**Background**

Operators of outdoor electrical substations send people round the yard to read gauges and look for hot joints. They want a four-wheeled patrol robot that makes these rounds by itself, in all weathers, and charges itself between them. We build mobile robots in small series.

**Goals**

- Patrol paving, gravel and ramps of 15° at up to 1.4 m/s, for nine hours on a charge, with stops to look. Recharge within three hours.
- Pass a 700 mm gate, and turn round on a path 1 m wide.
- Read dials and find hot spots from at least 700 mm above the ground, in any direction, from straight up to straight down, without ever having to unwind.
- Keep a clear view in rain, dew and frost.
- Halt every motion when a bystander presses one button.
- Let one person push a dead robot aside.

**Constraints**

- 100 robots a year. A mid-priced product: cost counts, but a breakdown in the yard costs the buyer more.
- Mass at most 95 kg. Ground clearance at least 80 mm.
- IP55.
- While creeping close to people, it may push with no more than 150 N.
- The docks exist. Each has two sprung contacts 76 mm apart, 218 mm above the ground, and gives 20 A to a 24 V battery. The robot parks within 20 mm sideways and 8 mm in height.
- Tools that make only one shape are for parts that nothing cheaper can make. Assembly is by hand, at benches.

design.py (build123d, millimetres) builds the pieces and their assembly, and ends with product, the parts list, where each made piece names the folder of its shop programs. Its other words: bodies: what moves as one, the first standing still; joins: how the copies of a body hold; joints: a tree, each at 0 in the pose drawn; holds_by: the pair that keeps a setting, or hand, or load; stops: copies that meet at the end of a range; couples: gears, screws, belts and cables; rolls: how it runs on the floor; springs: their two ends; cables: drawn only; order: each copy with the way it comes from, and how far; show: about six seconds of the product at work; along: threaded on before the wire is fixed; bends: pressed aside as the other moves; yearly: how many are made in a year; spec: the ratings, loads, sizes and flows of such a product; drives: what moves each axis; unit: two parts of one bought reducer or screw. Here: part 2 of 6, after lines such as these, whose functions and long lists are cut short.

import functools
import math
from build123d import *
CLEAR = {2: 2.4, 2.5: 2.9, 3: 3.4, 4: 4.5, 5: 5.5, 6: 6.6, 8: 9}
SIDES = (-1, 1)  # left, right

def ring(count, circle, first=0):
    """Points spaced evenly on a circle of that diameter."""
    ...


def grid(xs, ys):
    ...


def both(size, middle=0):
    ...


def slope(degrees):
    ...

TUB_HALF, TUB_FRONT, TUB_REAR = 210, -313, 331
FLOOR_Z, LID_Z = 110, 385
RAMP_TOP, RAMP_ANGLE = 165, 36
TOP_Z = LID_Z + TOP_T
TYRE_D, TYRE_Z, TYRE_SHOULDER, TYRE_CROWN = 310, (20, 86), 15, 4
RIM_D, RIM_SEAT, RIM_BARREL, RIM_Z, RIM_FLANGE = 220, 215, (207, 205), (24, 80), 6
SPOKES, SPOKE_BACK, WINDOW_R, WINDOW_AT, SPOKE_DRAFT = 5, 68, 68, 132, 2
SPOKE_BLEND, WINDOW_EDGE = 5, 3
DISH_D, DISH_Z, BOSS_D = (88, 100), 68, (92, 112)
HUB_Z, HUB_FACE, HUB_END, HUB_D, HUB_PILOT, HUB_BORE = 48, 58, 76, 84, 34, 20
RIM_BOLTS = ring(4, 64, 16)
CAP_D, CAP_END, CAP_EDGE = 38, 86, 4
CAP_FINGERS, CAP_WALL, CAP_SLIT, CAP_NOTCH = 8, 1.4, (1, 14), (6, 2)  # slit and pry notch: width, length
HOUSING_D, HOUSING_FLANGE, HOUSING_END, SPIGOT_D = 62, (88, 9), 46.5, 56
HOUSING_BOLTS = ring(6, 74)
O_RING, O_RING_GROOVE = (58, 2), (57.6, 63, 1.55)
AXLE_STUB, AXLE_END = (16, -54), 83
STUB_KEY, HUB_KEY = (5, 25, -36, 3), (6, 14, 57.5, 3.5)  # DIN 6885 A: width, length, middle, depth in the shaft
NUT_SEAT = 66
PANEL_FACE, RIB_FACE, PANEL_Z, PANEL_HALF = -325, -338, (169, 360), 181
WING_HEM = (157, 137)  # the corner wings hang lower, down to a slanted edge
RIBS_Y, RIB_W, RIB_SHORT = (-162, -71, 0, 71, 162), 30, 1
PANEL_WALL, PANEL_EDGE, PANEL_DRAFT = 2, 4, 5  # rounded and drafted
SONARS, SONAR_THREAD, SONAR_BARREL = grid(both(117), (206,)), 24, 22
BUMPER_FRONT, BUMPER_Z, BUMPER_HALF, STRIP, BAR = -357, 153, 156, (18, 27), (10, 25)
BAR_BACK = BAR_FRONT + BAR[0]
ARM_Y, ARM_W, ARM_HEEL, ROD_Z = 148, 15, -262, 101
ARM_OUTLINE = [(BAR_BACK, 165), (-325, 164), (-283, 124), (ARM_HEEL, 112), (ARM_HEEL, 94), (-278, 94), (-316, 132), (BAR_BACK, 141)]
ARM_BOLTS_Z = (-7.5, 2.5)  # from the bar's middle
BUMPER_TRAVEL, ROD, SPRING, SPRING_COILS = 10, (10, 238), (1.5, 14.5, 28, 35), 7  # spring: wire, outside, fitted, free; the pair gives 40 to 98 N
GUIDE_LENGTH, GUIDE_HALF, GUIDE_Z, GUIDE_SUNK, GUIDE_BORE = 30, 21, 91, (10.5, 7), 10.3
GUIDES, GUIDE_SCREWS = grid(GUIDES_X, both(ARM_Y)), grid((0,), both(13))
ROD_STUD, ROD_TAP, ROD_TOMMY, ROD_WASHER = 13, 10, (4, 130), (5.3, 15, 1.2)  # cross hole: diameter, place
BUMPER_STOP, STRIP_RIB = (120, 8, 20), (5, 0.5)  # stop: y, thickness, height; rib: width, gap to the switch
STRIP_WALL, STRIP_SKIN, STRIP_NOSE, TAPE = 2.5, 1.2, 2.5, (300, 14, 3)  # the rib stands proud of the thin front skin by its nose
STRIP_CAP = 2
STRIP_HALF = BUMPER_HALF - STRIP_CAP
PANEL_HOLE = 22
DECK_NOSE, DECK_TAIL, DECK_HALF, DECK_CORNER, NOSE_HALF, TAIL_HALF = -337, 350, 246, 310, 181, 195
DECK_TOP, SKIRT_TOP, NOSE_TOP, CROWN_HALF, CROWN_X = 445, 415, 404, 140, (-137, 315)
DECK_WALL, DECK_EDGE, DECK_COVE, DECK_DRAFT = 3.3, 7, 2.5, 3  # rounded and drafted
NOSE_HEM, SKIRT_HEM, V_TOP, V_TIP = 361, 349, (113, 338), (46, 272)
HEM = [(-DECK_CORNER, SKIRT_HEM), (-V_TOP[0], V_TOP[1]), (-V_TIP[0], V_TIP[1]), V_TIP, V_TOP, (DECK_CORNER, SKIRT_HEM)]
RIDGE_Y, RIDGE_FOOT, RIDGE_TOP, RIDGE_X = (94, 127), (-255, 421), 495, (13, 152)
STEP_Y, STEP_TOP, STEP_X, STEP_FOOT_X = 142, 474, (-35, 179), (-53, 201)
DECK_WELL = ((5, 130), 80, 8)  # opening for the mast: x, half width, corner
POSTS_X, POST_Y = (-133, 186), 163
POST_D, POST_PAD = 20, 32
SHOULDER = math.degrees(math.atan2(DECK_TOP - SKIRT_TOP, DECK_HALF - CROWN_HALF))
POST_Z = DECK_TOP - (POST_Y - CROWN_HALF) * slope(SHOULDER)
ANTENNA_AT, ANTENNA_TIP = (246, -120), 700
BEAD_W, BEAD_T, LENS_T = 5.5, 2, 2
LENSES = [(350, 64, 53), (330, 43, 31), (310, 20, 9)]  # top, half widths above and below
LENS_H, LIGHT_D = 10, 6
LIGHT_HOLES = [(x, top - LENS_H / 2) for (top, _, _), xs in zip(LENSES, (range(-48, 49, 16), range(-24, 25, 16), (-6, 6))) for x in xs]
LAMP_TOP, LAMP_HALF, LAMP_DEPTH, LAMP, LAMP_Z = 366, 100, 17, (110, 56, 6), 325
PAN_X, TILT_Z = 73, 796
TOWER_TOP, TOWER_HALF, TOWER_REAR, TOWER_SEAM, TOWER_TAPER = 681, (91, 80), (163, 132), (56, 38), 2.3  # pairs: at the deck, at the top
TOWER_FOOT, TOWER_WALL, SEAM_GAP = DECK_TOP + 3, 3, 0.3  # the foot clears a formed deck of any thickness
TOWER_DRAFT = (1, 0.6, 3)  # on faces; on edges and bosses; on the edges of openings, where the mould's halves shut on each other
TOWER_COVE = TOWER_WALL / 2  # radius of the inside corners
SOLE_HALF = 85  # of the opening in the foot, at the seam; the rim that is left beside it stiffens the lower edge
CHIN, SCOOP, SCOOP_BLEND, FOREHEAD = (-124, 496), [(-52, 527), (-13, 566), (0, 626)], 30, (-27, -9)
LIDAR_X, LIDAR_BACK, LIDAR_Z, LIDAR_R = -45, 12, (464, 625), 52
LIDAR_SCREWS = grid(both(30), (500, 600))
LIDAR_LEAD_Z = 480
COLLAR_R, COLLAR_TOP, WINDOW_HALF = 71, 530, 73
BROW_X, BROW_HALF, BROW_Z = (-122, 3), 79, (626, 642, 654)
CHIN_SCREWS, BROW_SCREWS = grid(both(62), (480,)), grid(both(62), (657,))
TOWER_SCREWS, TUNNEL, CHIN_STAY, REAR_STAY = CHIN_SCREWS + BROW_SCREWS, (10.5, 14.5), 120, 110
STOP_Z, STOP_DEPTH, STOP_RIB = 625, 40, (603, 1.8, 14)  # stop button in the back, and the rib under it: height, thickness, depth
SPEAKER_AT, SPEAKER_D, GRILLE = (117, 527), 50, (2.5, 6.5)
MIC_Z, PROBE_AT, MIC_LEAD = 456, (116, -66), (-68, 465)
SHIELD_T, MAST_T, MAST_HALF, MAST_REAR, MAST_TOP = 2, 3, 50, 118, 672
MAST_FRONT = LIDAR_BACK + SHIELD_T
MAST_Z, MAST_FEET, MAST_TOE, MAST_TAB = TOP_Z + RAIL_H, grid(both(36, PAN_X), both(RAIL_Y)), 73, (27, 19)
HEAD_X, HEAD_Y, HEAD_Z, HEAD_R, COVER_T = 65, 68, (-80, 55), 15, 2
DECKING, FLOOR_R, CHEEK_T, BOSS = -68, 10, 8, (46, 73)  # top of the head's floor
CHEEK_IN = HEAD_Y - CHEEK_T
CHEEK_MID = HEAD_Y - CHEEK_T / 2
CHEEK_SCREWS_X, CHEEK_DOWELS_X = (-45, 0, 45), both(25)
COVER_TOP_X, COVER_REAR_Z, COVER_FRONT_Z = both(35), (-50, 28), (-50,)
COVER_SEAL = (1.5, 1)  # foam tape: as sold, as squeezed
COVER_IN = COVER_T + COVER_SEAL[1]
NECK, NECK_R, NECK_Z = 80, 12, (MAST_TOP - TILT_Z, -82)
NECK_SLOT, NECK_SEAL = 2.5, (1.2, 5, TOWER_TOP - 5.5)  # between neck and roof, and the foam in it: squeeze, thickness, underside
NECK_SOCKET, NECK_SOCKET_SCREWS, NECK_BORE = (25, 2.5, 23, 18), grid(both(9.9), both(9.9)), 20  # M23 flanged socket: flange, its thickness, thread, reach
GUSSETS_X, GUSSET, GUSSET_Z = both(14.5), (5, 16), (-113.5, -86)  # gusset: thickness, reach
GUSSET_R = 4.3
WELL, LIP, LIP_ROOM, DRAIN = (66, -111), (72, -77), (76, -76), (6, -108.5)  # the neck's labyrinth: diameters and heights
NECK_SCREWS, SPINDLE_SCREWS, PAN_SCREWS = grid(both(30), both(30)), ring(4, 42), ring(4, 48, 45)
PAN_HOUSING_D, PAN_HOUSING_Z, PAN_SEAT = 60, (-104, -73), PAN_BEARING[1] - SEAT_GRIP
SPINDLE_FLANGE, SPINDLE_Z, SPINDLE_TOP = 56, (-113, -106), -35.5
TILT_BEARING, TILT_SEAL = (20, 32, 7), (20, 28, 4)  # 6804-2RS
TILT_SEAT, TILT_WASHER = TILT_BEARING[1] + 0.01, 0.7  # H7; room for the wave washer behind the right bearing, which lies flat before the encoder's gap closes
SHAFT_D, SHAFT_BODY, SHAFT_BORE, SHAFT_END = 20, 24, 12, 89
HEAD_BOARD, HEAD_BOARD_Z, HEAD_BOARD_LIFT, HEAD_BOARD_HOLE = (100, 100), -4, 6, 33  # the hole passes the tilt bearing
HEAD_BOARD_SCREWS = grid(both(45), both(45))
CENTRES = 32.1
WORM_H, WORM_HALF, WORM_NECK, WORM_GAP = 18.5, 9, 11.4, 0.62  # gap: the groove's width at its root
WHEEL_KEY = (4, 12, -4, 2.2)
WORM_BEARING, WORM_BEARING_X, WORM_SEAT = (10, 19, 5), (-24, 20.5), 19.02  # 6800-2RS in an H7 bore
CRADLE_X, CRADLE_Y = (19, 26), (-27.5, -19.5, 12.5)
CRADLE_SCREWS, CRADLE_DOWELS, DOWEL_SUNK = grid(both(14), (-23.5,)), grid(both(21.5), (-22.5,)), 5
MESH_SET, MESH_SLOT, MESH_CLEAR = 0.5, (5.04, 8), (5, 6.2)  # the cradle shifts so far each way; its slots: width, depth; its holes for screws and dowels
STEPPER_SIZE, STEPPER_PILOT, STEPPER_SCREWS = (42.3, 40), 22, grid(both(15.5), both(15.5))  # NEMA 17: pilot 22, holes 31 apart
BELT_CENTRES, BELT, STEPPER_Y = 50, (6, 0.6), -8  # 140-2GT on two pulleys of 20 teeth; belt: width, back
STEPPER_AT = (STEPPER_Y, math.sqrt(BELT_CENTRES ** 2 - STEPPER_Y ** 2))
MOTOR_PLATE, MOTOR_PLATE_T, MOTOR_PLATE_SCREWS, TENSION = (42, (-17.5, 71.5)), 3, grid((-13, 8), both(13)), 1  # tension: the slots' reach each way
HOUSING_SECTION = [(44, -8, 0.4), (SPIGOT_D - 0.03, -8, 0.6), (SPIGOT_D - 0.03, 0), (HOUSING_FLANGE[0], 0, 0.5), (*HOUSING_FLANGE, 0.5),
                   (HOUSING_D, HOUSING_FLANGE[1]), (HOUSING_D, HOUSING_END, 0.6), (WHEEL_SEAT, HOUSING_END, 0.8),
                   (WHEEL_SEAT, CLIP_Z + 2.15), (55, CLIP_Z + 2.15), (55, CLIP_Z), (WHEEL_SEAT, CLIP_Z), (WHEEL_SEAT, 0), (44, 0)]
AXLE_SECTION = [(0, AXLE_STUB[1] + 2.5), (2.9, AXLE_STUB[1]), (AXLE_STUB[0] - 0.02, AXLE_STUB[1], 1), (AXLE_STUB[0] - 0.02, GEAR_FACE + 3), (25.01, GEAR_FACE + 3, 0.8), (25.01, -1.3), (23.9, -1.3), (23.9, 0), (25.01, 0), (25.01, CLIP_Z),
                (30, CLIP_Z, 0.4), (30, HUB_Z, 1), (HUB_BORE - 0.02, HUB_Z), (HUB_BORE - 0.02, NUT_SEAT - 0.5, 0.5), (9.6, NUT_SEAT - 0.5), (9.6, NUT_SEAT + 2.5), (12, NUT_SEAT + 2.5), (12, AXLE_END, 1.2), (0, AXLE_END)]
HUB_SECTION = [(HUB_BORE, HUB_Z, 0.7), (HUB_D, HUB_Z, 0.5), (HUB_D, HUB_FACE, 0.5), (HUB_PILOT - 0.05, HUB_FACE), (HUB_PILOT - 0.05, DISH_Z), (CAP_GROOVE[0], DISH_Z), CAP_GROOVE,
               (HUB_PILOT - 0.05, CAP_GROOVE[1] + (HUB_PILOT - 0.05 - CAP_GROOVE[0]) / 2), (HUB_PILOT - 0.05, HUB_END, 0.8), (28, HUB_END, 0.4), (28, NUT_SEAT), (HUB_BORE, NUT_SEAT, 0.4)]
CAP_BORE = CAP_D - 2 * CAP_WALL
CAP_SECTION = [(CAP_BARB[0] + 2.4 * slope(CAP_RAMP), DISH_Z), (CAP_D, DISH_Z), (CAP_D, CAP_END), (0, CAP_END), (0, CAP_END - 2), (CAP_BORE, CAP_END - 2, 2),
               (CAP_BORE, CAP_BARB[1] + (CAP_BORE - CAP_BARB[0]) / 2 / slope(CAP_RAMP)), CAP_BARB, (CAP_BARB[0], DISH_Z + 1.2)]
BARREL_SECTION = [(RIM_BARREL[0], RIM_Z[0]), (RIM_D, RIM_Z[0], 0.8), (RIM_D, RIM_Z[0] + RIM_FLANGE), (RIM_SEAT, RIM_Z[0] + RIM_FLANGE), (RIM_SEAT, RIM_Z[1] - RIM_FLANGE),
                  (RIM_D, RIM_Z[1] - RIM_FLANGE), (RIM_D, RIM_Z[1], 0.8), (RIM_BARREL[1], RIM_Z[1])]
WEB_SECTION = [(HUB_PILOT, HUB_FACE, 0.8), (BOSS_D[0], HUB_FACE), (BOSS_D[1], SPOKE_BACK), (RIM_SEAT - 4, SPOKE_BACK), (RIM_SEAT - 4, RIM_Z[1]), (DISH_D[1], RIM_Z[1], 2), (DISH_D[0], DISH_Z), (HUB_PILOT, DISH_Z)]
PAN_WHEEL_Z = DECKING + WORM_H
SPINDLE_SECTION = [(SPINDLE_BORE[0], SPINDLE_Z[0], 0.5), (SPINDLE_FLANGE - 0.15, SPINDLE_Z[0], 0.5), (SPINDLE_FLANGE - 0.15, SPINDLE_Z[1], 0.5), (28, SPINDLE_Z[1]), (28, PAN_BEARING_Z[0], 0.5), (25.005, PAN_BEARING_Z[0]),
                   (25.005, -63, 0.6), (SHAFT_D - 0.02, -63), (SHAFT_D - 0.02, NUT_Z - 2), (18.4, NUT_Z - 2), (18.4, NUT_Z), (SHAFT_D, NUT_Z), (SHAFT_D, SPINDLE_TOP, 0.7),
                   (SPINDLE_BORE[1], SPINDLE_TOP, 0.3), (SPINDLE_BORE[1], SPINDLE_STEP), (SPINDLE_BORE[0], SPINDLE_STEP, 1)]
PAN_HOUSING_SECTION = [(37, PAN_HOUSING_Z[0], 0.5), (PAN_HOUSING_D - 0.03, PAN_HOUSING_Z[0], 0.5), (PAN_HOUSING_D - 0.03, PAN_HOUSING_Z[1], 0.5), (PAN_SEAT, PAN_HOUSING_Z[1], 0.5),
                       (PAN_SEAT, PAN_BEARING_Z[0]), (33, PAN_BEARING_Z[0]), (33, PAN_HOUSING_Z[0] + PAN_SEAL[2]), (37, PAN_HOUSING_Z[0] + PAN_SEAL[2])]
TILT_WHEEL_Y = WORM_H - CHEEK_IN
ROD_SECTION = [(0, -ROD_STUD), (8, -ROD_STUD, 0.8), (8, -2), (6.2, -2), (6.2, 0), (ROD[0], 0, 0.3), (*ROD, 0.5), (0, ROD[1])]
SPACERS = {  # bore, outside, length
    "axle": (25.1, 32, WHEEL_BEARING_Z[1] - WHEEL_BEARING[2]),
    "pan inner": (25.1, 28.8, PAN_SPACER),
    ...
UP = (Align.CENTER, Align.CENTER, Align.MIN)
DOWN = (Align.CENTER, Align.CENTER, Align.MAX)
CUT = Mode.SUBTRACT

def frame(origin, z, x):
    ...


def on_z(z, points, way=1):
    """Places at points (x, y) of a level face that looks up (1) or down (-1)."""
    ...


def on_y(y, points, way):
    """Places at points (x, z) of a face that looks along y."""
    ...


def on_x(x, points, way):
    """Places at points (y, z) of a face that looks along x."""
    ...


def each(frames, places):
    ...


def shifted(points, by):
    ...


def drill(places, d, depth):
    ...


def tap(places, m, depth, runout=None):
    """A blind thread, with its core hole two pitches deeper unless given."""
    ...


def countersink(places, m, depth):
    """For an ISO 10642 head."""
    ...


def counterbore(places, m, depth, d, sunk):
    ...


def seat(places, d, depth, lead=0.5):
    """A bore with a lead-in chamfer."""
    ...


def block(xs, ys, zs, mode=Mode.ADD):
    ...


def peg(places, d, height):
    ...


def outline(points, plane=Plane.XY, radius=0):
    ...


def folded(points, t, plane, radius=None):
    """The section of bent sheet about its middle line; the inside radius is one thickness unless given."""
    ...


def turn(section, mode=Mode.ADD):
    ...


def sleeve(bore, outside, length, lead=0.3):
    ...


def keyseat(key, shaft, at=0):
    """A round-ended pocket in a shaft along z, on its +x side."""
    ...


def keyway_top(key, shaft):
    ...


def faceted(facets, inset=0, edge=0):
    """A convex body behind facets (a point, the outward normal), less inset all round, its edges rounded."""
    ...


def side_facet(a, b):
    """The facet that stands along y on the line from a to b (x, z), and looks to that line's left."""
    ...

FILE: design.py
# ---------------------------------------------------------------- front panel and bumper


@functools.cache
def panel_body(inset):
    """The ribbed front as a solid, running on past the front wall."""
    d, (low, high) = slope(PANEL_DRAFT), PANEL_Z
    ends = lambda short: [((TUB_FRONT, 0, low + short), (-d, 0, -1)), ((TUB_FRONT, 0, high - short), (-d, 0, 1)), ((TUB_FRONT + 12 - short, 0, 0), (1, 0, 0))]
    wings = [((PANEL_FACE, s * PANEL_HALF, 0), (PANEL_HALF - TUB_HALF + 1, s * (TUB_FRONT - PANEL_FACE), 0)) for s in SIDES]
    with BuildPart() as body:
        add(faceted([*ends(0), ((PANEL_FACE, 0, 0), (-1, 0, 0)), *wings], inset, PANEL_EDGE))
        for s, wing in zip(SIDES, wings):
            hem = ((TUB_FRONT, s * PANEL_HALF, WING_HEM[0]), (-d, s * (WING_HEM[1] - WING_HEM[0]) / (TUB_HALF - PANEL_HALF), -1))
            add(faceted([*ends(0)[1:], ((PANEL_FACE, 0, 0), (-1, 0, 0)), wing, hem, ((PANEL_FACE, s * RIBS_Y[-1], 0), (-d, -s, 0))], inset, PANEL_EDGE))
        for y in RIBS_Y:
            flanks = [((RIB_FACE, y + s * RIB_W / 2, 0), (-d, s, 0)) for s in SIDES]
            add(faceted([*ends(RIB_SHORT), ((RIB_FACE, 0, 0), (-1, 0, 0)), *flanks], inset, PANEL_EDGE))
    return body.part


def make_front_panel():
    with BuildPart() as panel:
        add(panel_body(0))
        add(panel_body(PANEL_WALL), mode=CUT)
        split(bisect_by=Plane.YZ.offset(TUB_FRONT - 0.6), keep=Keep.BOTTOM)  # it stands on its bosses, not on its trimmed edge
        drill(on_x(PANEL_FACE, SONARS, -1), SONAR_THREAD + 0.5, PANEL_WALL)
    return panel.part


def make_panel_boss():
    height = TUB_FRONT - PANEL_FACE - PANEL_WALL
    with BuildPart() as boss:
        turn([(0, 0), (14, 0), (14, height - 4), (24, height - 2), (24, height), (0, height)])
        drill(on_z(0, [(0, 0)], -1), 5, 8)
    return boss.part


def make_bumper_bar():
    with BuildPart() as bar:
        block((0, BAR[0]), both(BUMPER_HALF), both(BAR[1] / 2))
        countersink(on_x(0, [(y, z) for y in both(ARM_Y) for z in ARM_BOLTS_Z], -1), 4, BAR[0])
        drill(on_x(0, [(0, 0)], -1), 6, BAR[0])
    return bar.part


def strip_section():
    depth, height = STRIP
    front, back, inside = STRIP_NOSE - depth / 2, depth / 2, height / 2 - STRIP_WALL
    wall = lambda x0, x1, half, radius: outline([(x0, -half), (x1, -half), (x1, half), (x0, half)], radius=radius)
    with BuildSketch() as sketch:
        add(wall(front, back, height / 2, 2.5))
        add(wall(front + STRIP_SKIN, back - STRIP_WALL, inside, 1), mode=CUT)
        add(wall(-depth / 2, back - STRIP_WALL - TAPE[2] - STRIP_RIB[1], STRIP_RIB[0] / 2, 2))
    return sketch.sketch


def make_bumper_strip():
    """Hollow rubber along z. An obstacle meets the nose of its rib, which hangs in a thin skin and opens the tape switch with 36 N at most, before the springs give."""
    with BuildPart() as strip:
        extrude(strip_section(), amount=STRIP_HALF, both=True)
        drill(on_x(STRIP[0] / 2, [(0, 0)], 1), 6, 4)
    return strip.part


def make_strip_cap():
    """Bonded on each end of the strip; the lead's hole is potted, so the tape switch lies dry"""
    with BuildPart() as cap:
        extrude(Face(strip_section().face().outer_wire()), amount=STRIP_CAP, dir=(0, 0, 1))
    return cap.part


def make_bumper_arm():
    with BuildPart() as arm:
        extrude(outline(ARM_OUTLINE, Plane.XZ), amount=ARM_W / 2, both=True)
        tap(on_x(BAR_BACK, [(0, BUMPER_Z + z) for z in ARM_BOLTS_Z], -1), 4, 7.5)
        tap(on_x(ARM_HEEL, [(0, ROD_Z)], 1), 8, 15.5)
    return arm.part


def make_bumper_guide():
    """Two to a rod: the front one seats the spring, and the rear one stops the rod's washer"""
    with BuildPart() as guide:
        with BuildSketch(Plane.XY.offset(GUIDE_Z)):
            RectangleRounded(GUIDE_LENGTH, 2 * GUIDE_HALF, 3)
        extrude(amount=FLOOR_Z - GUIDE_Z)
        seat(on_x(GUIDE_LENGTH / 2, [(0, ROD_Z)], 1), GUIDE_BORE, GUIDE_LENGTH, 0.4)
        counterbore(on_z(GUIDE_Z, GUIDE_SCREWS, -1), 5, FLOOR_Z - GUIDE_Z, *GUIDE_SUNK)
    return guide.part


def make_bumper_rod():
    """Of drawn bar, along z from its shoulder; a tommy bar in the cross hole screws it into the arm"""
    with BuildPart() as rod:
        turn(ROD_SECTION)
        tap(on_z(ROD[1], [(0, 0)]), 5, ROD_TAP)
        drill(on_x(ROD[0] / 2, [(0, ROD_TOMMY[1])], 1), ROD_TOMMY[0], ROD[0])
    return rod.part


def make_bumper_stop():
    """A gusset on the ramp that takes a knock straight off the bar"""
    _, thick, height = BUMPER_STOP
    face, (low, high) = BAR_BACK + BUMPER_TRAVEL, both(height / 2, BUMPER_Z)
    on_ramp = lambda z: (TUB_FRONT + (RAMP_TOP - z) / slope(RAMP_ANGLE), z)
    with BuildPart() as stop:
        extrude(outline([(face, low), on_ramp(low), on_ramp(high), (face, high)], Plane.XZ), amount=thick / 2, both=True)
    return stop.part


def make_bumper_spring():
    wire, outside, fitted, _ = SPRING
    with BuildPart() as spring:
        turn([(outside - 2 * wire, 0), (outside, 0), (outside, fitted), (outside - 2 * wire, fitted)])
    return spring.part


# ---------------------------------------------------------------- wheel unit


def make_bearing_housing():
    with BuildPart() as housing:
        turn(HOUSING_SECTION)
        turn([row[:2] for row in sleeve(*O_RING_GROOVE)], CUT)
        drill(on_z(HOUSING_FLANGE[1], HOUSING_BOLTS), CLEAR[6], HOUSING_FLANGE[1])
    return housing.part


def make_axle():
    with BuildPart() as axle:
        turn(AXLE_SECTION)
        keyseat(STUB_KEY, AXLE_STUB[0])
        keyseat(HUB_KEY, HUB_BORE)
    return axle.part


def spacer(kind):
    with BuildPart() as part:
        turn(sleeve(*SPACERS[kind]))
    return part.part


def make_axle_spacer():
    return spacer("axle")


def make_hub():
    with BuildPart() as hub:
        turn(HUB_SECTION)
        block((0, keyway_top(HUB_KEY, HUB_BORE)), both(HUB_KEY[0] / 2), (HUB_Z, NUT_SEAT), CUT)
        drill(on_z(HUB_FACE, RIM_BOLTS), 8, HUB_FACE - HUB_Z)
    return hub.part


def rim_windows():
    """Five drafted cones, which leave the spokes between them."""
    depth = RIM_Z[1] - HUB_FACE
    with Locations(*on_z(HUB_FACE - 5, ring(SPOKES, 2 * WINDOW_AT, 180 / SPOKES))):
        Cone(WINDOW_R + (depth + 5) * slope(SPOKE_DRAFT), WINDOW_R - 5 * slope(SPOKE_DRAFT), depth + 10, align=UP, mode=CUT)


def blend_spokes(rim):
    """Where the spokes run into the barrel."""
    fillet([edge for edge in rim.edges() if edge.geom_type == GeomType.BSPLINE and edge.bounding_box().size.Z > 10 and math.hypot(edge.center().X, edge.center().Y) > RIM_BARREL[1] / 2 - 1], SPOKE_BLEND)


def make_rim():
    with BuildPart() as rim:
        turn(WEB_SECTION)
        rim_windows()
        turn(BARREL_SECTION)
        blend_spokes(rim)
        face = rim.faces().sort_by(Axis.Z)[-1]
        fillet([edge for window in face.inner_wires() if len(window.edges()) > 1 for edge in window.edges()], WINDOW_EDGE)
        countersink(on_z(DISH_Z, RIM_BOLTS), 8, DISH_Z - HUB_FACE)
    return rim.part


def make_tyre():
    """Airless, of microcellular polyurethane; its foot lies between the rim's flanges."""
    (inner, outer), r, lip, bed = TYRE_Z, TYRE_D / 2, RIM_D / 2, RIM_SEAT / 2
    wall, middle = lip + 12, (inner + outer) / 2
    with BuildPart() as tyre:
        with BuildSketch(Plane.XZ) as section:
            with BuildLine():
                Polyline((r - TYRE_CROWN, inner), (wall, inner), (wall - 4, inner + 3), (lip, RIM_Z[0]), (lip, RIM_Z[0] + RIM_FLANGE), (bed, RIM_Z[0] + RIM_FLANGE),
                         (bed, RIM_Z[1] - RIM_FLANGE), (lip, RIM_Z[1] - RIM_FLANGE), (lip, RIM_Z[1]), (wall - 4, outer - 4), (wall, outer), (r - TYRE_CROWN, outer))
                ThreePointArc((r - TYRE_CROWN, outer), (r, middle), (r - TYRE_CROWN, inner))
            make_face()
            fillet([v for v in section.vertices() if v.X > r - 2 * TYRE_CROWN], TYRE_SHOULDER)
        revolve(axis=Axis.Z)
    return tyre.part


def make_hub_cap():
    """Its skirt is slit into fingers with 30 degree barbs: about 55 N on and 65 N off."""
    with BuildPart() as cap:
        turn(CAP_SECTION)
        fillet(cap.edges().group_by(Axis.Z)[-1], CAP_EDGE)
        with Locations((0, 0, DISH_Z)), PolarLocations(CAP_BORE / 2, CAP_FINGERS):
            Box(3 * CAP_WALL, *CAP_SLIT, align=UP, mode=CUT)
        block((0, CAP_D), both(CAP_NOTCH[0] / 2), (DISH_Z, DISH_Z + CAP_NOTCH[1]), CUT)
    return cap.part


# ---------------------------------------------------------------- deck

# on each skirt's outer face; y runs up it, and is the height above the floor
SKIRTS = [frame((0, s * (DECK_HALF + (SKIRT_TOP - LAMP_Z) * slope(DECK_DRAFT)), LAMP_Z), (0, s, slope(DECK_DRAFT)), (-s, 0, 0)) * Pos(0, -LAMP_Z, 0) for s in SIDES]
POST_TOP = frame((0, 0, POST_Z), (0, -slope(SHOULDER), 1), (1, 0, 0))
POSTS = [Pos(x, s * POST_Y, 0) * Rot(0, 0, 90 + 90 * s) for x in POSTS_X for s in SIDES]
POST_TOPS = each(POSTS, [POST_TOP])


@functools.cache
def sunk(facet, by):
    point, normal = map(Vector, facet)
    return point - normal.normalized() * by, normal


def cove(a, b):
    """The facet that bevels the inside corner between two others"""
    planes = [Plane(point, z_dir=normal) for point, normal in (sunk(a, -DECK_COVE / 2), sunk(b, -DECK_COVE / 2))]
    return planes[0].intersect(planes[1]).position, planes[0].z_dir + planes[1].z_dir


def deck_body(inset):
    """The deck as a solid: a faceted crown, with a ridge and a step on each side of the pedestal."""
    d = slope(DECK_DRAFT)
    crown = [((0, 0, DECK_TOP), (0, 0, 1)), ((0, 0, V_TIP[1] - 25), (0, 0, -1)), ((DECK_NOSE, 0, NOSE_TOP), (-1, 0, d)), ((DECK_TAIL, 0, SKIRT_TOP), (1, 0, d)),
             side_facet((DECK_NOSE, NOSE_TOP), (CROWN_X[0], DECK_TOP)), side_facet((CROWN_X[1], DECK_TOP), (DECK_TAIL, SKIRT_TOP))]
    for s in SIDES:
        crown += [((0, s * DECK_HALF, SKIRT_TOP), (0, s, d)), ((0, s * DECK_HALF, SKIRT_TOP), (0, s * slope(SHOULDER), 1))]
        for end, half, top, way in ((DECK_NOSE, NOSE_HALF, NOSE_TOP, -1), (DECK_TAIL, TAIL_HALF, SKIRT_TOP, 1)):
            out = Vector(way * (DECK_HALF - half), s * (abs(end) - DECK_CORNER)).normalized()
            crown.append(((end, s * half, top), (out.X, out.Y, d)))
    top, nose, shoulder = crown[0], crown[4], crown[7]
    back = [((0, 0, RIDGE_TOP), (0, 0, 1)), side_facet(RIDGE_FOOT, (RIDGE_X[0], RIDGE_TOP)), ((RIDGE_X[1], 0, RIDGE_TOP), (1, 0, 1)), ((0, 0, NOSE_TOP - 20), (0, 0, -1)), ((RIDGE_FOOT[0] - 35, 0, 0), (-1, 0, 0))]
    flanks = [((0, -RIDGE_Y[1], STEP_TOP), (0, -1, d)), ((0, -RIDGE_Y[0], DECK_TOP), (0, 1, d))]
    tread = [((0, 0, STEP_TOP), (0, 0, 1)), side_facet((STEP_FOOT_X[0], DECK_TOP), (STEP_X[0], STEP_TOP)), side_facet((STEP_X[1], STEP_TOP), (STEP_FOOT_X[1], DECK_TOP))]
    riser, hidden = ((0, -STEP_Y, STEP_TOP), (0, -1, d)), [((0, 0, SKIRT_TOP), (0, 0, -1)), ((0, -RIDGE_Y[0] - 10, STEP_TOP), (0, 1, d))]
    under = [sunk(facet, 0.5) for facet in back]
    coves = [under + [cove(flank, floor) for flank in flanks for floor in (top, nose)], [*under, *[sunk(facet, 2) for facet in (riser, *hidden)], *[cove(flanks[0], floor) for floor in tread]],
             [*[sunk(facet, 0.5) for facet in (*tread, *hidden)], cove(riser, shoulder)]]
    with BuildPart() as body:
        add(faceted(crown, inset, DECK_EDGE))
        for facets in (back + flanks, [*tread, riser, *hidden], *coves):
            left = faceted(facets, inset, DECK_EDGE)
            add(left)
            mirror(left, Plane.XZ)
    return body.part


def deck_well():
    (x0, x1), half, corner = DECK_WELL
    return outline([(x0, -half), (x1, -half), (x1, half), (x0, half)], Plane.XY.offset(DECK_TOP), corner)


def corner_hem(side):
    """The facet along which the hem rises from the skirt to the nose."""
    run = Vector(DECK_NOSE + DECK_CORNER, side * (NOSE_HALF - DECK_HALF))
    rise = run * (NOSE_HEM - SKIRT_HEM) / run.length ** 2
    return (-DECK_CORNER, side * DECK_HALF, SKIRT_HEM), (-rise.X, -rise.Y, 1)


def make_deck():
    below = [(DECK_NOSE - 20, V_TIP[1] - 40), (DECK_NOSE - 20, SKIRT_HEM), *HEM, (DECK_TAIL + 20, SKIRT_HEM), (DECK_TAIL + 20, V_TIP[1] - 40)]
    with BuildPart() as deck:
        add(deck_body(0))
        add(deck_body(DECK_WALL), mode=CUT)
        extrude(outline(below, Plane.XZ), amount=DECK_HALF + 30, both=True, mode=CUT)
        add(faceted([((0, 0, NOSE_HEM), (0, 0, 1)), ((-DECK_CORNER + 20, 0, 0), (1, 0, 0)), *map(corner_hem, SIDES)]), mode=CUT)
        extrude(deck_well(), amount=2 * DECK_WALL, both=True, mode=CUT)
        drill(on_z(DECK_TOP, [ANTENNA_AT]), 16.5, DECK_WALL)
        drill(POST_TOPS, CLEAR[6], DECK_WALL)  # wide, for the deck's growth in the sun
        drill(each(SKIRTS, on_z(0, LIGHT_HOLES)), LIGHT_D, DECK_WALL)
    return deck.part


def make_deck_post():
    """Screwed to the top plate from below; its pad leans with the deck's shoulder, which is screwed down on it"""
    top = POST_TOP * Pos(0, 0, -DECK_WALL)
    with BuildPart() as post:
        peg(on_z(TOP_Z, [(0, 0)]), POST_D, POST_Z - TOP_Z + 5)
        split(bisect_by=Plane(top), keep=Keep.BOTTOM)
        with Locations(top):
            Cone(POST_D / 2 + 2, POST_PAD / 2, 4, align=DOWN)
        drill([*on_z(TOP_Z, [(0, 0)], -1), top], 6, 14)
    return post.part


def make_skirt_bead():
    """Stiffens the skirt's lower edge and frames the V."""
    line = [(-DECK_CORNER + 3, SKIRT_HEM), *HEM[1:-1], (DECK_CORNER - 3, SKIRT_HEM)]
    rise = BEAD_W * slope(22.5)
    above = [(x - math.copysign(rise, x) * (abs(x) <= V_TOP[0]), y + BEAD_W) for x, y in line]
    with BuildPart() as bead:
        extrude(outline(line + above[::-1]), amount=BEAD_T, dir=(0, 0, 1))
    return bead.part


def lens(row):
    top, above, below = row
    with BuildPart() as bar:
        extrude(outline([(-below, top - LENS_H), (below, top - LENS_H), (above, top), (-above, top)]), amount=LENS_T)
    return bar.part


def make_long_lens():
    return lens(LENSES[0])


def make_middle_lens():
    return lens(LENSES[1])


def make_short_lens():
    return lens(LENSES[2])


def make_lamp_housing():
    """Backs the V, and holds the status lamp behind its lenses."""
    knee = V_TIP[1] + (LAMP_HALF - V_TIP[0]) * (V_TOP[1] - V_TIP[1]) / (V_TOP[0] - V_TIP[0])
    shape = [(-V_TIP[0], V_TIP[1]), V_TIP, (LAMP_HALF, knee), (LAMP_HALF, LAMP_TOP), (-LAMP_HALF, LAMP_TOP), (-LAMP_HALF, knee)]
    with BuildPart() as housing:
        extrude(outline(shape), amount=LAMP_DEPTH, dir=(0, 0, -1))
        with BuildSketch():
            add(outline(shape))
            offset(amount=-4, kind=Kind.INTERSECTION)
        extrude(amount=-(LAMP_DEPTH - 2.5), mode=CUT)
        drill(on_y(LAMP_TOP, [(0, -LAMP_DEPTH + 2.5 + LAMP[2] / 2 + 0.5)], 1), 6, 4)
    return housing.part


# ---------------------------------------------------------------- pedestal

TOWER_H = TOWER_TOP - DECK_TOP
TOWER_LEAN = (TOWER_HALF[0] - TOWER_HALF[1]) / TOWER_H
SEAM_LEAN = (TOWER_SEAM[0] - TOWER_SEAM[1]) / TOWER_H
SEAM = Plane((TOWER_SEAM[0], 0, DECK_TOP), x_dir=(0, 1, 0), z_dir=(1, 0, SEAM_LEAN))
CHIN_FACET = side_facet((CROWN_X[0], DECK_TOP), CHIN)
TOWER_ENDS = {-1: CHIN_FACET, 1: side_facet((TOWER_REAR[1], TOWER_TOP), (TOWER_REAR[0], DECK_TOP))}  # of the front and of the rear shell
ON_CHIN = frame((CROWN_X[0] + (MIC_Z - DECK_TOP) * (CHIN[0] - CROWN_X[0]) / (CHIN[1] - DECK_TOP), 0, MIC_Z), CHIN_FACET[1], (0, 1, 0))
DRAFT, FINE_DRAFT, SHUT_DRAFT = (slope(angle) for angle in TOWER_DRAFT)
TOWER_SIDE = lambda side, taper: ((TOWER_SEAM[0], side * TOWER_HALF[0], DECK_TOP), (taper, side, TOWER_LEAN + taper * SEAM_LEAN))
GRILLE_Y = (SPEAKER_AT[0] - TOWER_SEAM[0]) * DRAFT + (SPEAKER_AT[1] - DECK_TOP) * (TOWER_LEAN + DRAFT * SEAM_LEAN) - TOWER_HALF[0]
ON_GRILLE = frame((SPEAKER_AT[0], GRILLE_Y, SPEAKER_AT[1]), TOWER_SIDE(-1, DRAFT)[1], (1, DRAFT, 0))
ON_ROOF = frame((*PROBE_AT, TOWER_TOP - (PROBE_AT[0] - TOWER_SEAM[1]) * DRAFT), (DRAFT, 0, 1), (1, 0, -DRAFT))
BACK_LEAN = (TOWER_REAR[0] - TOWER_REAR[1]) / TOWER_H
ON_BACK = frame((TOWER_REAR[0] - (STOP_Z - DECK_TOP) * BACK_LEAN, 0, STOP_Z), (1, 0, BACK_LEAN), (0, 1, 0))
TUNNEL_X = MAST_FRONT + REAR_STAY
GRILLE_HOLES = each([ON_GRILLE], on_z(0, [p for p in grid(*[[k * GRILLE[1] for k in range(-3, 4)]] * 2) if math.hypot(*p) < SPEAKER_D / 2 - 4]))
SILL, LINTEL = ((LIDAR_BACK, 0, COLLAR_TOP), (-DRAFT, 0, 1)), ((SCOOP[2][0], 0, BROW_Z[0]), (-DRAFT, 0, -1))
TOWER_BOSSES = on_x(LIDAR_BACK - CHIN_STAY, CHIN_SCREWS, 1) + on_x(LIDAR_BACK, BROW_SCREWS, 1)
JAMBS = [((LIDAR_BACK, s * WINDOW_HALF, 0), (SHUT_DRAFT, s, 0)) for s in SIDES]
RECESS_BACK = ((LIDAR_BACK - 0.3, 0, 0), (1, 0, 0))


def beyond(facet, by=0):
    """The same facet, seen from its other side and moved back by so much."""
    point, normal = sunk(facet, by)
    return point, -normal


def tower_facets(way, foot):
    """End, roof, foot and sides of the front (-1) or the rear (1) shell; they draw in from the seam."""
    taper = DRAFT if way > 0 else -slope(TOWER_TAPER)
    return [TOWER_ENDS[way], ((TOWER_SEAM[1], 0, TOWER_TOP), (way * DRAFT, 0, 1)), ((TOWER_SEAM[0], 0, foot), (way * FINE_DRAFT, 0, -1)), *[TOWER_SIDE(s, taper) for s in SIDES]]


@functools.cache
def tower_body(inset):
    """The pedestal's tapered block, open below."""
    return faceted([facet for way in SIDES for facet in tower_facets(way, TOWER_FOOT - 2 * inset)], inset)


def tower_room(way):
    """The hollow of one shell, with square corners; it runs on past the seam."""
    return faceted([*tower_facets(way, TOWER_FOOT), ((TOWER_SEAM[0] - way * 40, 0, 0), (-way, 0, 0))], TOWER_WALL)


def foot_opening(way):
    """A wedge that narrows from the seam to the shell's end, and runs out below the foot"""
    sides = [((TOWER_SEAM[0], s * SOLE_HALF, 0), (way * SHUT_DRAFT, s, 0)) for s in SIDES]
    below = ((TOWER_REAR[0] if way > 0 else CROWN_X[0], 0, TOWER_FOOT), (way * SHUT_DRAFT, 0, -1))
    return faceted([sunk(TOWER_ENDS[way], TOWER_WALL), *sides, below, ((0, 0, TOWER_FOOT + 3 * TOWER_WALL), (0, 0, 1)), ((TOWER_SEAM[0] - way * 10, 0, 0), (-way, 0, 0))])


def creases(part):
    """The edges at which two faces meet at an angle."""
    def kink(edge):
        normals = [face.normal_at(edge @ 0.5) for face in part.faces() if edge in face.edges()]
        return normals[0].get_angle(normals[-1])
    return part.edges().filter_by(lambda edge: kink(edge) > 30)


def scoop(inset):
    """What is taken out of the block's front, from the chin to the forehead."""
    low, mid, high = SCOOP
    back = Vector(CHIN) + (Vector(CHIN) - Vector(low)) * 0.3
    with BuildSketch(Plane.XZ) as side:
        with BuildLine():
            ThreePointArc(low, mid, high)
            Polyline(high, (FOREHEAD[0], BROW_Z[0] - FOREHEAD[0] * DRAFT), (FOREHEAD[1], TOWER_TOP), (FOREHEAD[1], TOWER_TOP + 9), (back.X, TOWER_TOP + 9), (back.X, back.Y), low)
        make_face()
        fillet(side.vertices().sort_by_distance(low)[0], SCOOP_BLEND)
        if inset:
            offset(amount=inset, kind=Kind.ARC)
    return side.sketch


def brow(inset):
    (x0, x1), (under, tip, root) = BROW_X, BROW_Z
    with BuildPart() as body:
        with BuildSketch(Plane((x1, 0, under - 2))):
            Ellipse(x1 - x0 - inset, BROW_HALF - inset)
        extrude(amount=root - under + 4)
        add(faceted([side_facet((x0, tip), (x1, root)), LINTEL, ((x1 + inset, 0, 0), (1, 0, 0))], inset), mode=Mode.INTERSECT)
    return body.part

def collar(inset):
    """Before the sill cuts it to height."""
    peg(on_z(CHIN[1] - 15, [(LIDAR_X, 0)]), 2 * (COLLAR_R - inset), COLLAR_TOP - CHIN[1] + 20)


def neck_opening(z=TOWER_TOP, more=0):
    """Flared toward the seam from both ends; its front corners are tight, and lie in the front shell"""
    half = NECK / 2 + NECK_SLOT + more
    front, seam, rear = PAN_X - half, TOWER_SEAM[1], PAN_X + half
    flared = half + (rear - NECK_R - NECK_SLOT - more - seam) * SHUT_DRAFT
    side = [(front, flared - (seam - front) * SHUT_DRAFT), (seam, flared), (rear, flared - (rear - seam) * SHUT_DRAFT)]
    with BuildSketch(Plane.XY.offset(z)) as opening:
        Polygon(*[(x, -y) for x, y in side], *side[::-1], align=None)
        fillet(opening.vertices().sort_by(Axis.X)[-2:], NECK_R + NECK_SLOT + more)
        fillet(opening.vertices().sort_by(Axis.X)[:2], 2 * NECK_SLOT + more)
    return opening.sketch


def lidar_slot(z):
    """By which the front shell slides over the lidar."""
    r = LIDAR_R + 1
    x, y = ring(1, 2 * r, 90 + TOWER_DRAFT[2])[0]
    start, end = LIDAR_X + x, y + (LIDAR_BACK - LIDAR_X - x) * SHUT_DRAFT
    with BuildSketch(Plane.XY.offset(z)) as slot:
        with BuildLine():
            ThreePointArc((start, y), (LIDAR_X - r, 0), (start, -y))
            Polyline((start, -y), (LIDAR_BACK, -end), (LIDAR_BACK, end), (start, y))
        make_face()
    return slot.sketch


def taper(places, d, length, mode=Mode.ADD):
    """A boss or cored hole with draft: d where it starts, wider along the places' z."""
    with Locations(*places):
        Cone(d / 2, d / 2 + length * FINE_DRAFT, length, align=UP, mode=mode)


@functools.cache
def pedestal_front_outside():
    """The block with its scoop, the collar under the lidar and the brow above it."""
    with BuildPart() as solid:
        add(tower_body(0))
        extrude(scoop(0), amount=TOWER_HALF[0] + 5, both=True, mode=CUT)
        collar(0)
        fillet(solid.edges(Select.NEW).filter_by(GeomType.LINE, reverse=True), TOWER_COVE)
        add(brow(0))
        fillet(solid.edges(Select.NEW).filter_by(Axis.Y), TOWER_COVE)
        add(faceted([beyond(SILL), beyond(LINTEL), *JAMBS, RECESS_BACK]), mode=CUT)
        split(bisect_by=SEAM.offset(-SEAM_GAP / 2), keep=Keep.BOTTOM)
    return solid.part


@functools.cache
def pedestal_front_moulding():
    wall = TOWER_WALL
    with BuildPart() as bosses:  # for the four threaded inserts
        taper([at * Rot(180, 0, 0) for at in TOWER_BOSSES], 9, 45)
        with Locations(*TOWER_BOSSES):
            Cone(2.3 - 45 * FINE_DRAFT, 2.3, 45, align=DOWN, mode=CUT)
        drill(TOWER_BOSSES, 5, 7)
    with BuildPart() as in_brow:
        add(brow(wall))
        fillet(in_brow.edges().filter_by(GeomType.LINE, reverse=True), TOWER_COVE)
    with BuildPart() as in_collar:
        collar(wall)
        add(faceted([SILL], wall), mode=Mode.INTERSECT)
        fillet(in_collar.edges().sort_by(Axis.Z)[-1], TOWER_COVE)
    with BuildPart() as room:
        add(tower_room(-1))
        extrude(scoop(wall), amount=TOWER_HALF[0] + 5, both=True, mode=CUT)
        fillet(creases(room.part), TOWER_COVE)
        add([in_brow.part, in_collar.part, foot_opening(-1)])
        add(faceted([SILL, beyond(SILL, wall), *JAMBS, RECESS_BACK]), mode=CUT)  # shelf behind the collar
        add(bosses.part, mode=CUT)
        add(tower_body(wall / 2).split(SEAM.offset(-3.3), Keep.TOP))  # rebate for the rear shell's lip
    with BuildPart() as shell:
        add(pedestal_front_outside())
        add(room.part, mode=CUT)
        extrude(lidar_slot(COLLAR_TOP + 1), amount=2 * wall + 1.5, dir=(0, 0, -1), mode=CUT)
        extrude(neck_opening(), amount=-2 * wall, mode=CUT)
    return shell.part


def make_pedestal_front():
    with BuildPart() as shell:
        add(pedestal_front_moulding())
        drill([ON_CHIN], 8.4, TOWER_WALL)
    return shell.part


def pedestal_rear_outside():
    return tower_body(0).split(SEAM.offset(SEAM_GAP / 2), Keep.TOP)


def tunnel_cores():
    with BuildPart() as cores:
        taper(on_x(TUNNEL_X + TOWER_WALL, TOWER_SCREWS, 1), TUNNEL[0], TOWER_REAR[0] - TUNNEL_X)
    return cores.part


@functools.cache
def pedestal_rear_moulding():
    wall, (rib_z, thick, depth) = TOWER_WALL, STOP_RIB
    root = TOWER_REAR[0] - (rib_z - DECK_TOP) * BACK_LEAN
    tip, thin = root - wall - depth, thick / 2 - depth * DRAFT
    with BuildPart() as tunnels:  # cups for the four screws, and the rib that backs the stop button
        taper(on_x(TUNNEL_X, TOWER_SCREWS, 1), TUNNEL[1], TOWER_REAR[0] - TUNNEL_X)
        extrude(outline([(tip, rib_z - thin), (root, rib_z - thick / 2), (root, rib_z + thick / 2), (tip, rib_z + thin)], Plane.XZ), amount=TOWER_HALF[0], both=True)
        add(tower_body(1), mode=Mode.INTERSECT)
    with BuildPart() as room:
        add(tower_room(1))
        fillet(room.edges(), TOWER_COVE)
        add(foot_opening(1))
    with BuildPart() as shell:
        add(tower_body(wall / 2 + 0.2))  # the lip
        split(bisect_by=SEAM.offset(-2.8), keep=Keep.TOP)
        add(faceted([((0, 0, TOWER_FOOT + 2 * wall), (0, 0, -1))]), mode=Mode.INTERSECT)
        add(pedestal_rear_outside())
        add(room.part, mode=CUT)
        add(tunnels.part)
        add(tunnel_cores(), mode=CUT)
        drill(on_x(TUNNEL_X + wall, TOWER_SCREWS, 1), CLEAR[4], wall)
        extrude(neck_opening(), amount=-2 * wall, mode=CUT)
    return shell.part


def make_pedestal_rear():
    with BuildPart() as shell:
        add(pedestal_rear_moulding())
        drill(GRILLE_HOLES, GRILLE[0], TOWER_WALL)
        drill([ON_ROOF], 8.4, TOWER_WALL)
        drill([ON_BACK], PANEL_HOLE + 0.5, TOWER_WALL)
    return shell.part


def make_neck_seal():
    """Stuck round the neck; both shells close on it, so that rain and the neck's drains run off over the roof"""
    squeeze, thick, low = NECK_SEAL
    with BuildPart() as seal:
        extrude(neck_opening(low, squeeze), amount=thick)
        with BuildSketch(Plane((PAN_X, 0, low))):
            RectangleRounded(NECK, NECK, NECK_R)
        extrude(amount=thick, mode=CUT)
    return seal.part


def make_mast():
    """A channel open to the rear, with feet bent out and head tabs bent in"""
    t, y = MAST_T, MAST_HALF - MAST_T / 2
    start, inner = MAST_TAB
    with BuildPart() as mast:
        plan = [(MAST_REAR, -y), (MAST_FRONT + t / 2, -y), (MAST_FRONT + t / 2, y), (MAST_REAR, y)]
        extrude(folded(plan, t, Plane.XY.offset(MAST_Z + 3 * t)), amount=MAST_TOP - MAST_Z - 6 * t, dir=(0, 0, 1))
        for s in SIDES:
            side = [(s * MAST_TOE, MAST_Z + t / 2), (s * y, MAST_Z + t / 2), (s * y, MAST_TOP - t / 2), (s * inner, MAST_TOP - t / 2)]
            extrude(folded(side, t, Plane.YZ.offset(start)), amount=MAST_REAR - start, dir=(1, 0, 0))
        drill(on_z(MAST_Z + t, MAST_FEET), CLEAR[6], t)
        drill(on_z(MAST_TOP, shifted(NECK_SCREWS, (PAN_X, 0))), CLEAR[6], t)
        drill(on_x(MAST_FRONT, LIDAR_SCREWS, -1), CLEAR[5], t)
        drill(on_x(MAST_FRONT, [(0, LIDAR_LEAD_Z)], -1), 22, t)
    return mast.part


def make_lidar_shield():
    """The black back of the lidar's recess; both pedestal shells are screwed to it by standoffs."""
    low, high = DECK_TOP + 10, MAST_TOP - 4
    half = [TOWER_HALF[0] - (z - DECK_TOP) * TOWER_LEAN - TOWER_WALL - 3 for z in (low, high)]
    with BuildPart() as shield:
        extrude(outline([(-half[0], low), (half[0], low), (half[1], high), (-half[1], high)], radius=4), amount=SHIELD_T)
        drill(on_z(SHIELD_T, LIDAR_SCREWS), CLEAR[5], SHIELD_T)
        drill(on_z(SHIELD_T, TOWER_SCREWS), CLEAR[4], SHIELD_T)
        drill(on_z(SHIELD_T, [(0, LIDAR_LEAD_Z)]), 22, SHIELD_T)
        drill(on_z(SHIELD_T, [MIC_LEAD]), 10, SHIELD_T)
    return shield.part


# ---------------------------------------------------------------- head

# Each worm drive's place in the head: x runs along the worm to its pulley, y to its wheel
PAN_DRIVE = frame((-CENTRES, 0, PAN_WHEEL_Z), (0, 0, 1), (0, -1, 0))
TILT_DRIVE = frame((CENTRES, TILT_WHEEL_Y, 0), (0, 1, 0), (0, 0, -1))
HEAD_BOARD_POINTS = shifted(HEAD_BOARD_SCREWS, (0, HEAD_BOARD_Z))
COVER_FRONT = on_x(-HEAD_X, grid(both(CHEEK_MID), COVER_FRONT_Z), -1)
CHEEK_POINTS, DOWEL_POINTS = grid(CHEEK_SCREWS_X, both(CHEEK_MID)), grid(CHEEK_DOWELS_X, both(CHEEK_MID))
DRAINS = on_x(NECK / 2, [(0, DRAIN[1])], 1) + on_y(NECK / 2, [(0, DRAIN[1])], 1)


def make_pan_base():
    """The neck. Its lip stands up into the head's floor against driven rain, and what still reaches the well drains off below the pan seal."""
    (low, high), (thick, reach), (foot, apex), half = NECK_Z, GUSSET, GUSSET_Z, NECK / 2
    with BuildSketch(Plane.XY.offset(foot)) as plan:
        RectangleRounded(NECK, NECK, NECK_R)
        with Locations(*grid(GUSSETS_X, (0,))):
            Rectangle(thick, NECK + 2 * reach)
        fillet([v for v in plan.vertices() if abs(v.X) < half - NECK_R - 1 and abs(v.Y) < half + 1], GUSSET_R)
    with BuildPart() as base:
        extrude(plan.sketch, amount=apex - foot)
        side = [(-half - reach, foot), (half + reach, foot), (half + reach, foot + 1), (half, apex), (-half, apex), (-half - reach, foot + 1)]
        extrude(outline(side, Plane.YZ), amount=half, both=True, mode=Mode.INTERSECT)
        with BuildSketch(Plane.XY.offset(low)):
            RectangleRounded(NECK, NECK, NECK_R)
        extrude(amount=high - low)
        peg(on_z(high, [(0, 0)]), LIP[0], LIP[1] - high)
        seat(on_z(LIP[1], [(0, 0)]), WELL[0], LIP[1] - WELL[1])
        drill(on_z(high, [(0, 0)]), SPINDLE_FLANGE, high - SPINDLE_Z[0])
        drill(on_z(high, [(0, 0)]), NECK_BORE, high - low)
        drill(DRAINS, DRAIN[0], half - WELL[0] / 2 + 2)
        counterbore(on_z(low, SPINDLE_SCREWS, -1), 4, SPINDLE_Z[0] - low, 8, 5)
        tap(on_z(low, NECK_SCREWS, -1), 6, 13)
        tap(on_z(low, NECK_SOCKET_SCREWS, -1), 2.5, 6)
    return base.part


def make_pan_spindle():
    with BuildPart() as spindle:
        turn(SPINDLE_SECTION)
        keyseat(WHEEL_KEY, SHAFT_D, PAN_WHEEL_Z)
        drill(on_z(SPINDLE_Z[1], SPINDLE_SCREWS), 4, SPINDLE_Z[1] - SPINDLE_Z[0])
    return spindle.part


def make_pan_housing():
    with BuildPart() as housing:
        turn(PAN_HOUSING_SECTION)
        tap(on_z(PAN_HOUSING_Z[1], PAN_SCREWS), 4, 9)
    return housing.part


def make_pan_inner_spacer():
    return spacer("pan inner")


def make_pan_outer_spacer():
    return spacer("pan outer")


def make_pan_wheel_spacer():
    return spacer("pan wheel")


def make_tilt_wheel_spacer():
    return spacer("tilt wheel")


def make_head_floor():
    low, t = HEAD_Z[0], DECKING - HEAD_Z[0]
    with BuildPart() as floor:
        block(both(HEAD_X), both(HEAD_Y), (low, DECKING))
        fillet(floor.edges().filter_by(Axis.Y).group_by(Axis.Z)[0], FLOOR_R)
        drill(on_z(low, [(0, 0)], -1), LIP_ROOM[0], LIP_ROOM[1] - low)
        seat(on_z(LIP_ROOM[1], [(0, 0)], -1), PAN_HOUSING_D, PAN_HOUSING_Z[1] - LIP_ROOM[1])
        drill(on_z(DECKING, [(0, 0)]), 33, t)
        countersink(on_z(DECKING, PAN_SCREWS), 4, t)
        countersink(on_z(low, CHEEK_POINTS, -1), 3, t)
        drill(on_z(DECKING, DOWEL_POINTS), 3, 7)
        tap(each([PAN_DRIVE], on_z(-WORM_H, CRADLE_SCREWS)), 4, 7.5)
        drill(each([PAN_DRIVE], on_z(-WORM_H, CRADLE_DOWELS)), 5, DOWEL_SUNK + 1)
    return floor.part


def cheek(side):
    """A side wall of the head, with the seats of a tilt bearing and its seal."""
    x, top = HEAD_X - COVER_IN, HEAD_Z[1] - COVER_IN
    inner, mid, boss = side * CHEEK_IN, side * CHEEK_MID, side * BOSS[1]
    with BuildPart() as part:
        block(both(x), (inner, side * HEAD_Y), (DECKING, top))
        fillet(part.edges().filter_by(Axis.Y).group_by(Axis.Z)[-1], HEAD_R - COVER_IN)
        peg(on_y(inner, [(0, 0)], side), BOSS[0], BOSS[1] - CHEEK_IN)
        seat(on_y(inner, [(0, 0)], -side), TILT_SEAT, TILT_BEARING[2] + TILT_WASHER * (side > 0))
        seat(on_y(boss, [(0, 0)], side), *TILT_SEAL[1:])
        drill(on_y(boss, [(0, 0)], side), 26, BOSS[1] - CHEEK_IN)
        tap(on_z(DECKING, grid(CHEEK_SCREWS_X, (mid,)), -1), 3, 9)
        drill(on_z(DECKING, grid(CHEEK_DOWELS_X, (mid,)), -1), 3.05, 7)
        tap(on_z(top, grid(COVER_TOP_X, (mid,))), 3, 7)
        tap(on_x(x, grid((mid,), COVER_REAR_Z), 1) + on_x(-x, grid((mid,), COVER_FRONT_Z), -1), 3, 7)
        if side < 0:
            tap(each([TILT_DRIVE], on_z(-WORM_H, CRADLE_SCREWS)), 4, 6.1, 1.1)
            drill(each([TILT_DRIVE], on_z(-WORM_H, CRADLE_DOWELS)), 5, DOWEL_SUNK + 1)
        else:
            tap(on_y(inner, HEAD_BOARD_POINTS, -1), 3, 5)
    return part.part


def make_left_cheek():
    return cheek(-1)


def make_right_cheek():
    return cheek(1)


def head_cover_blank():
    x, top = HEAD_X - COVER_T / 2, HEAD_Z[1] - COVER_T / 2
    with BuildPart() as cover:
        extrude(folded([(-x, DECKING + COVER_SEAL[1]), (-x, top), (x, top), (x, DECKING + COVER_SEAL[1])], COVER_T, Plane.XZ, HEAD_R - COVER_T), amount=HEAD_Y, both=True)
        drill(on_z(HEAD_Z[1], grid(COVER_TOP_X, both(CHEEK_MID))), CLEAR[3], COVER_T)
        drill(on_x(HEAD_X, grid(both(CHEEK_MID), COVER_REAR_Z), 1), CLEAR[3], COVER_T)
    return cover.part


def make_head_cover():
    """Two flush screws hold its front leg down on the seals"""
    with BuildPart() as cover:
        add(head_cover_blank())
        countersink(COVER_FRONT, 3, COVER_T)
    return cover.part


def make_worm_cradle():
    """Holds the worm's two bearings. Its slots slide on two dowels, which take the worm's thrust: it is pushed into mesh, or later after the wear, and two screws clamp it."""
    (inner, outer), (back, spine, front) = CRADLE_X, CRADLE_Y
    with BuildPart() as cradle:
        block(both(outer), (back, front), both(WORM_H))
        extrude(outline([(-inner, spine), (inner, spine), (inner, front + 9), (-inner, front + 9)], radius=4.3), amount=WORM_H, both=True, mode=CUT)
        pulley_end = on_x(outer, [(0, 0)], 1)
        seat(pulley_end, WORM_SEAT, outer - WORM_BEARING_X[0], 0.3)
        drill(pulley_end, 16, 2 * outer)
        drill(on_x(outer, MOTOR_PLATE_SCREWS, 1), 3, outer - inner)
        drill(on_z(WORM_H, CRADLE_SCREWS), MESH_CLEAR[0], 2 * WORM_H)
        drill(on_z(WORM_H, CRADLE_DOWELS), MESH_CLEAR[1], 2 * WORM_H - MESH_SLOT[1])
        with BuildSketch(Plane.XY.offset(-WORM_H)), Locations(*CRADLE_DOWELS):
            SlotCenterToCenter(2 * MESH_SET, MESH_SLOT[0], rotation=90)
        extrude(amount=MESH_SLOT[1], mode=CUT)
    return cradle.part


def make_motor_plate():
    """Shuts the worm's bearings in, and carries the stepper in slots that tension the belt; the worm's axis is its origin."""
    width, (low, high) = MOTOR_PLATE
    left, right = both(width / 2, STEPPER_Y)
    with BuildPart() as plate:
        with BuildSketch():
            add(outline([(left, low), (right, low), (right, high), (left, high)], radius=3))
            with Locations(STEPPER_AT):
                SlotCenterToCenter(2 * TENSION, STEPPER_PILOT + 0.5, rotation=90, mode=CUT)
                with Locations(*STEPPER_SCREWS):
                    SlotCenterToCenter(2 * TENSION, CLEAR[3], rotation=90, mode=CUT)
        extrude(amount=MOTOR_PLATE_T)
        drill(on_z(MOTOR_PLATE_T, [(0, 0)]), 16, MOTOR_PLATE_T)
        drill(on_z(MOTOR_PLATE_T, MOTOR_PLATE_SCREWS), CLEAR[3], MOTOR_PLATE_T)
    return plate.part
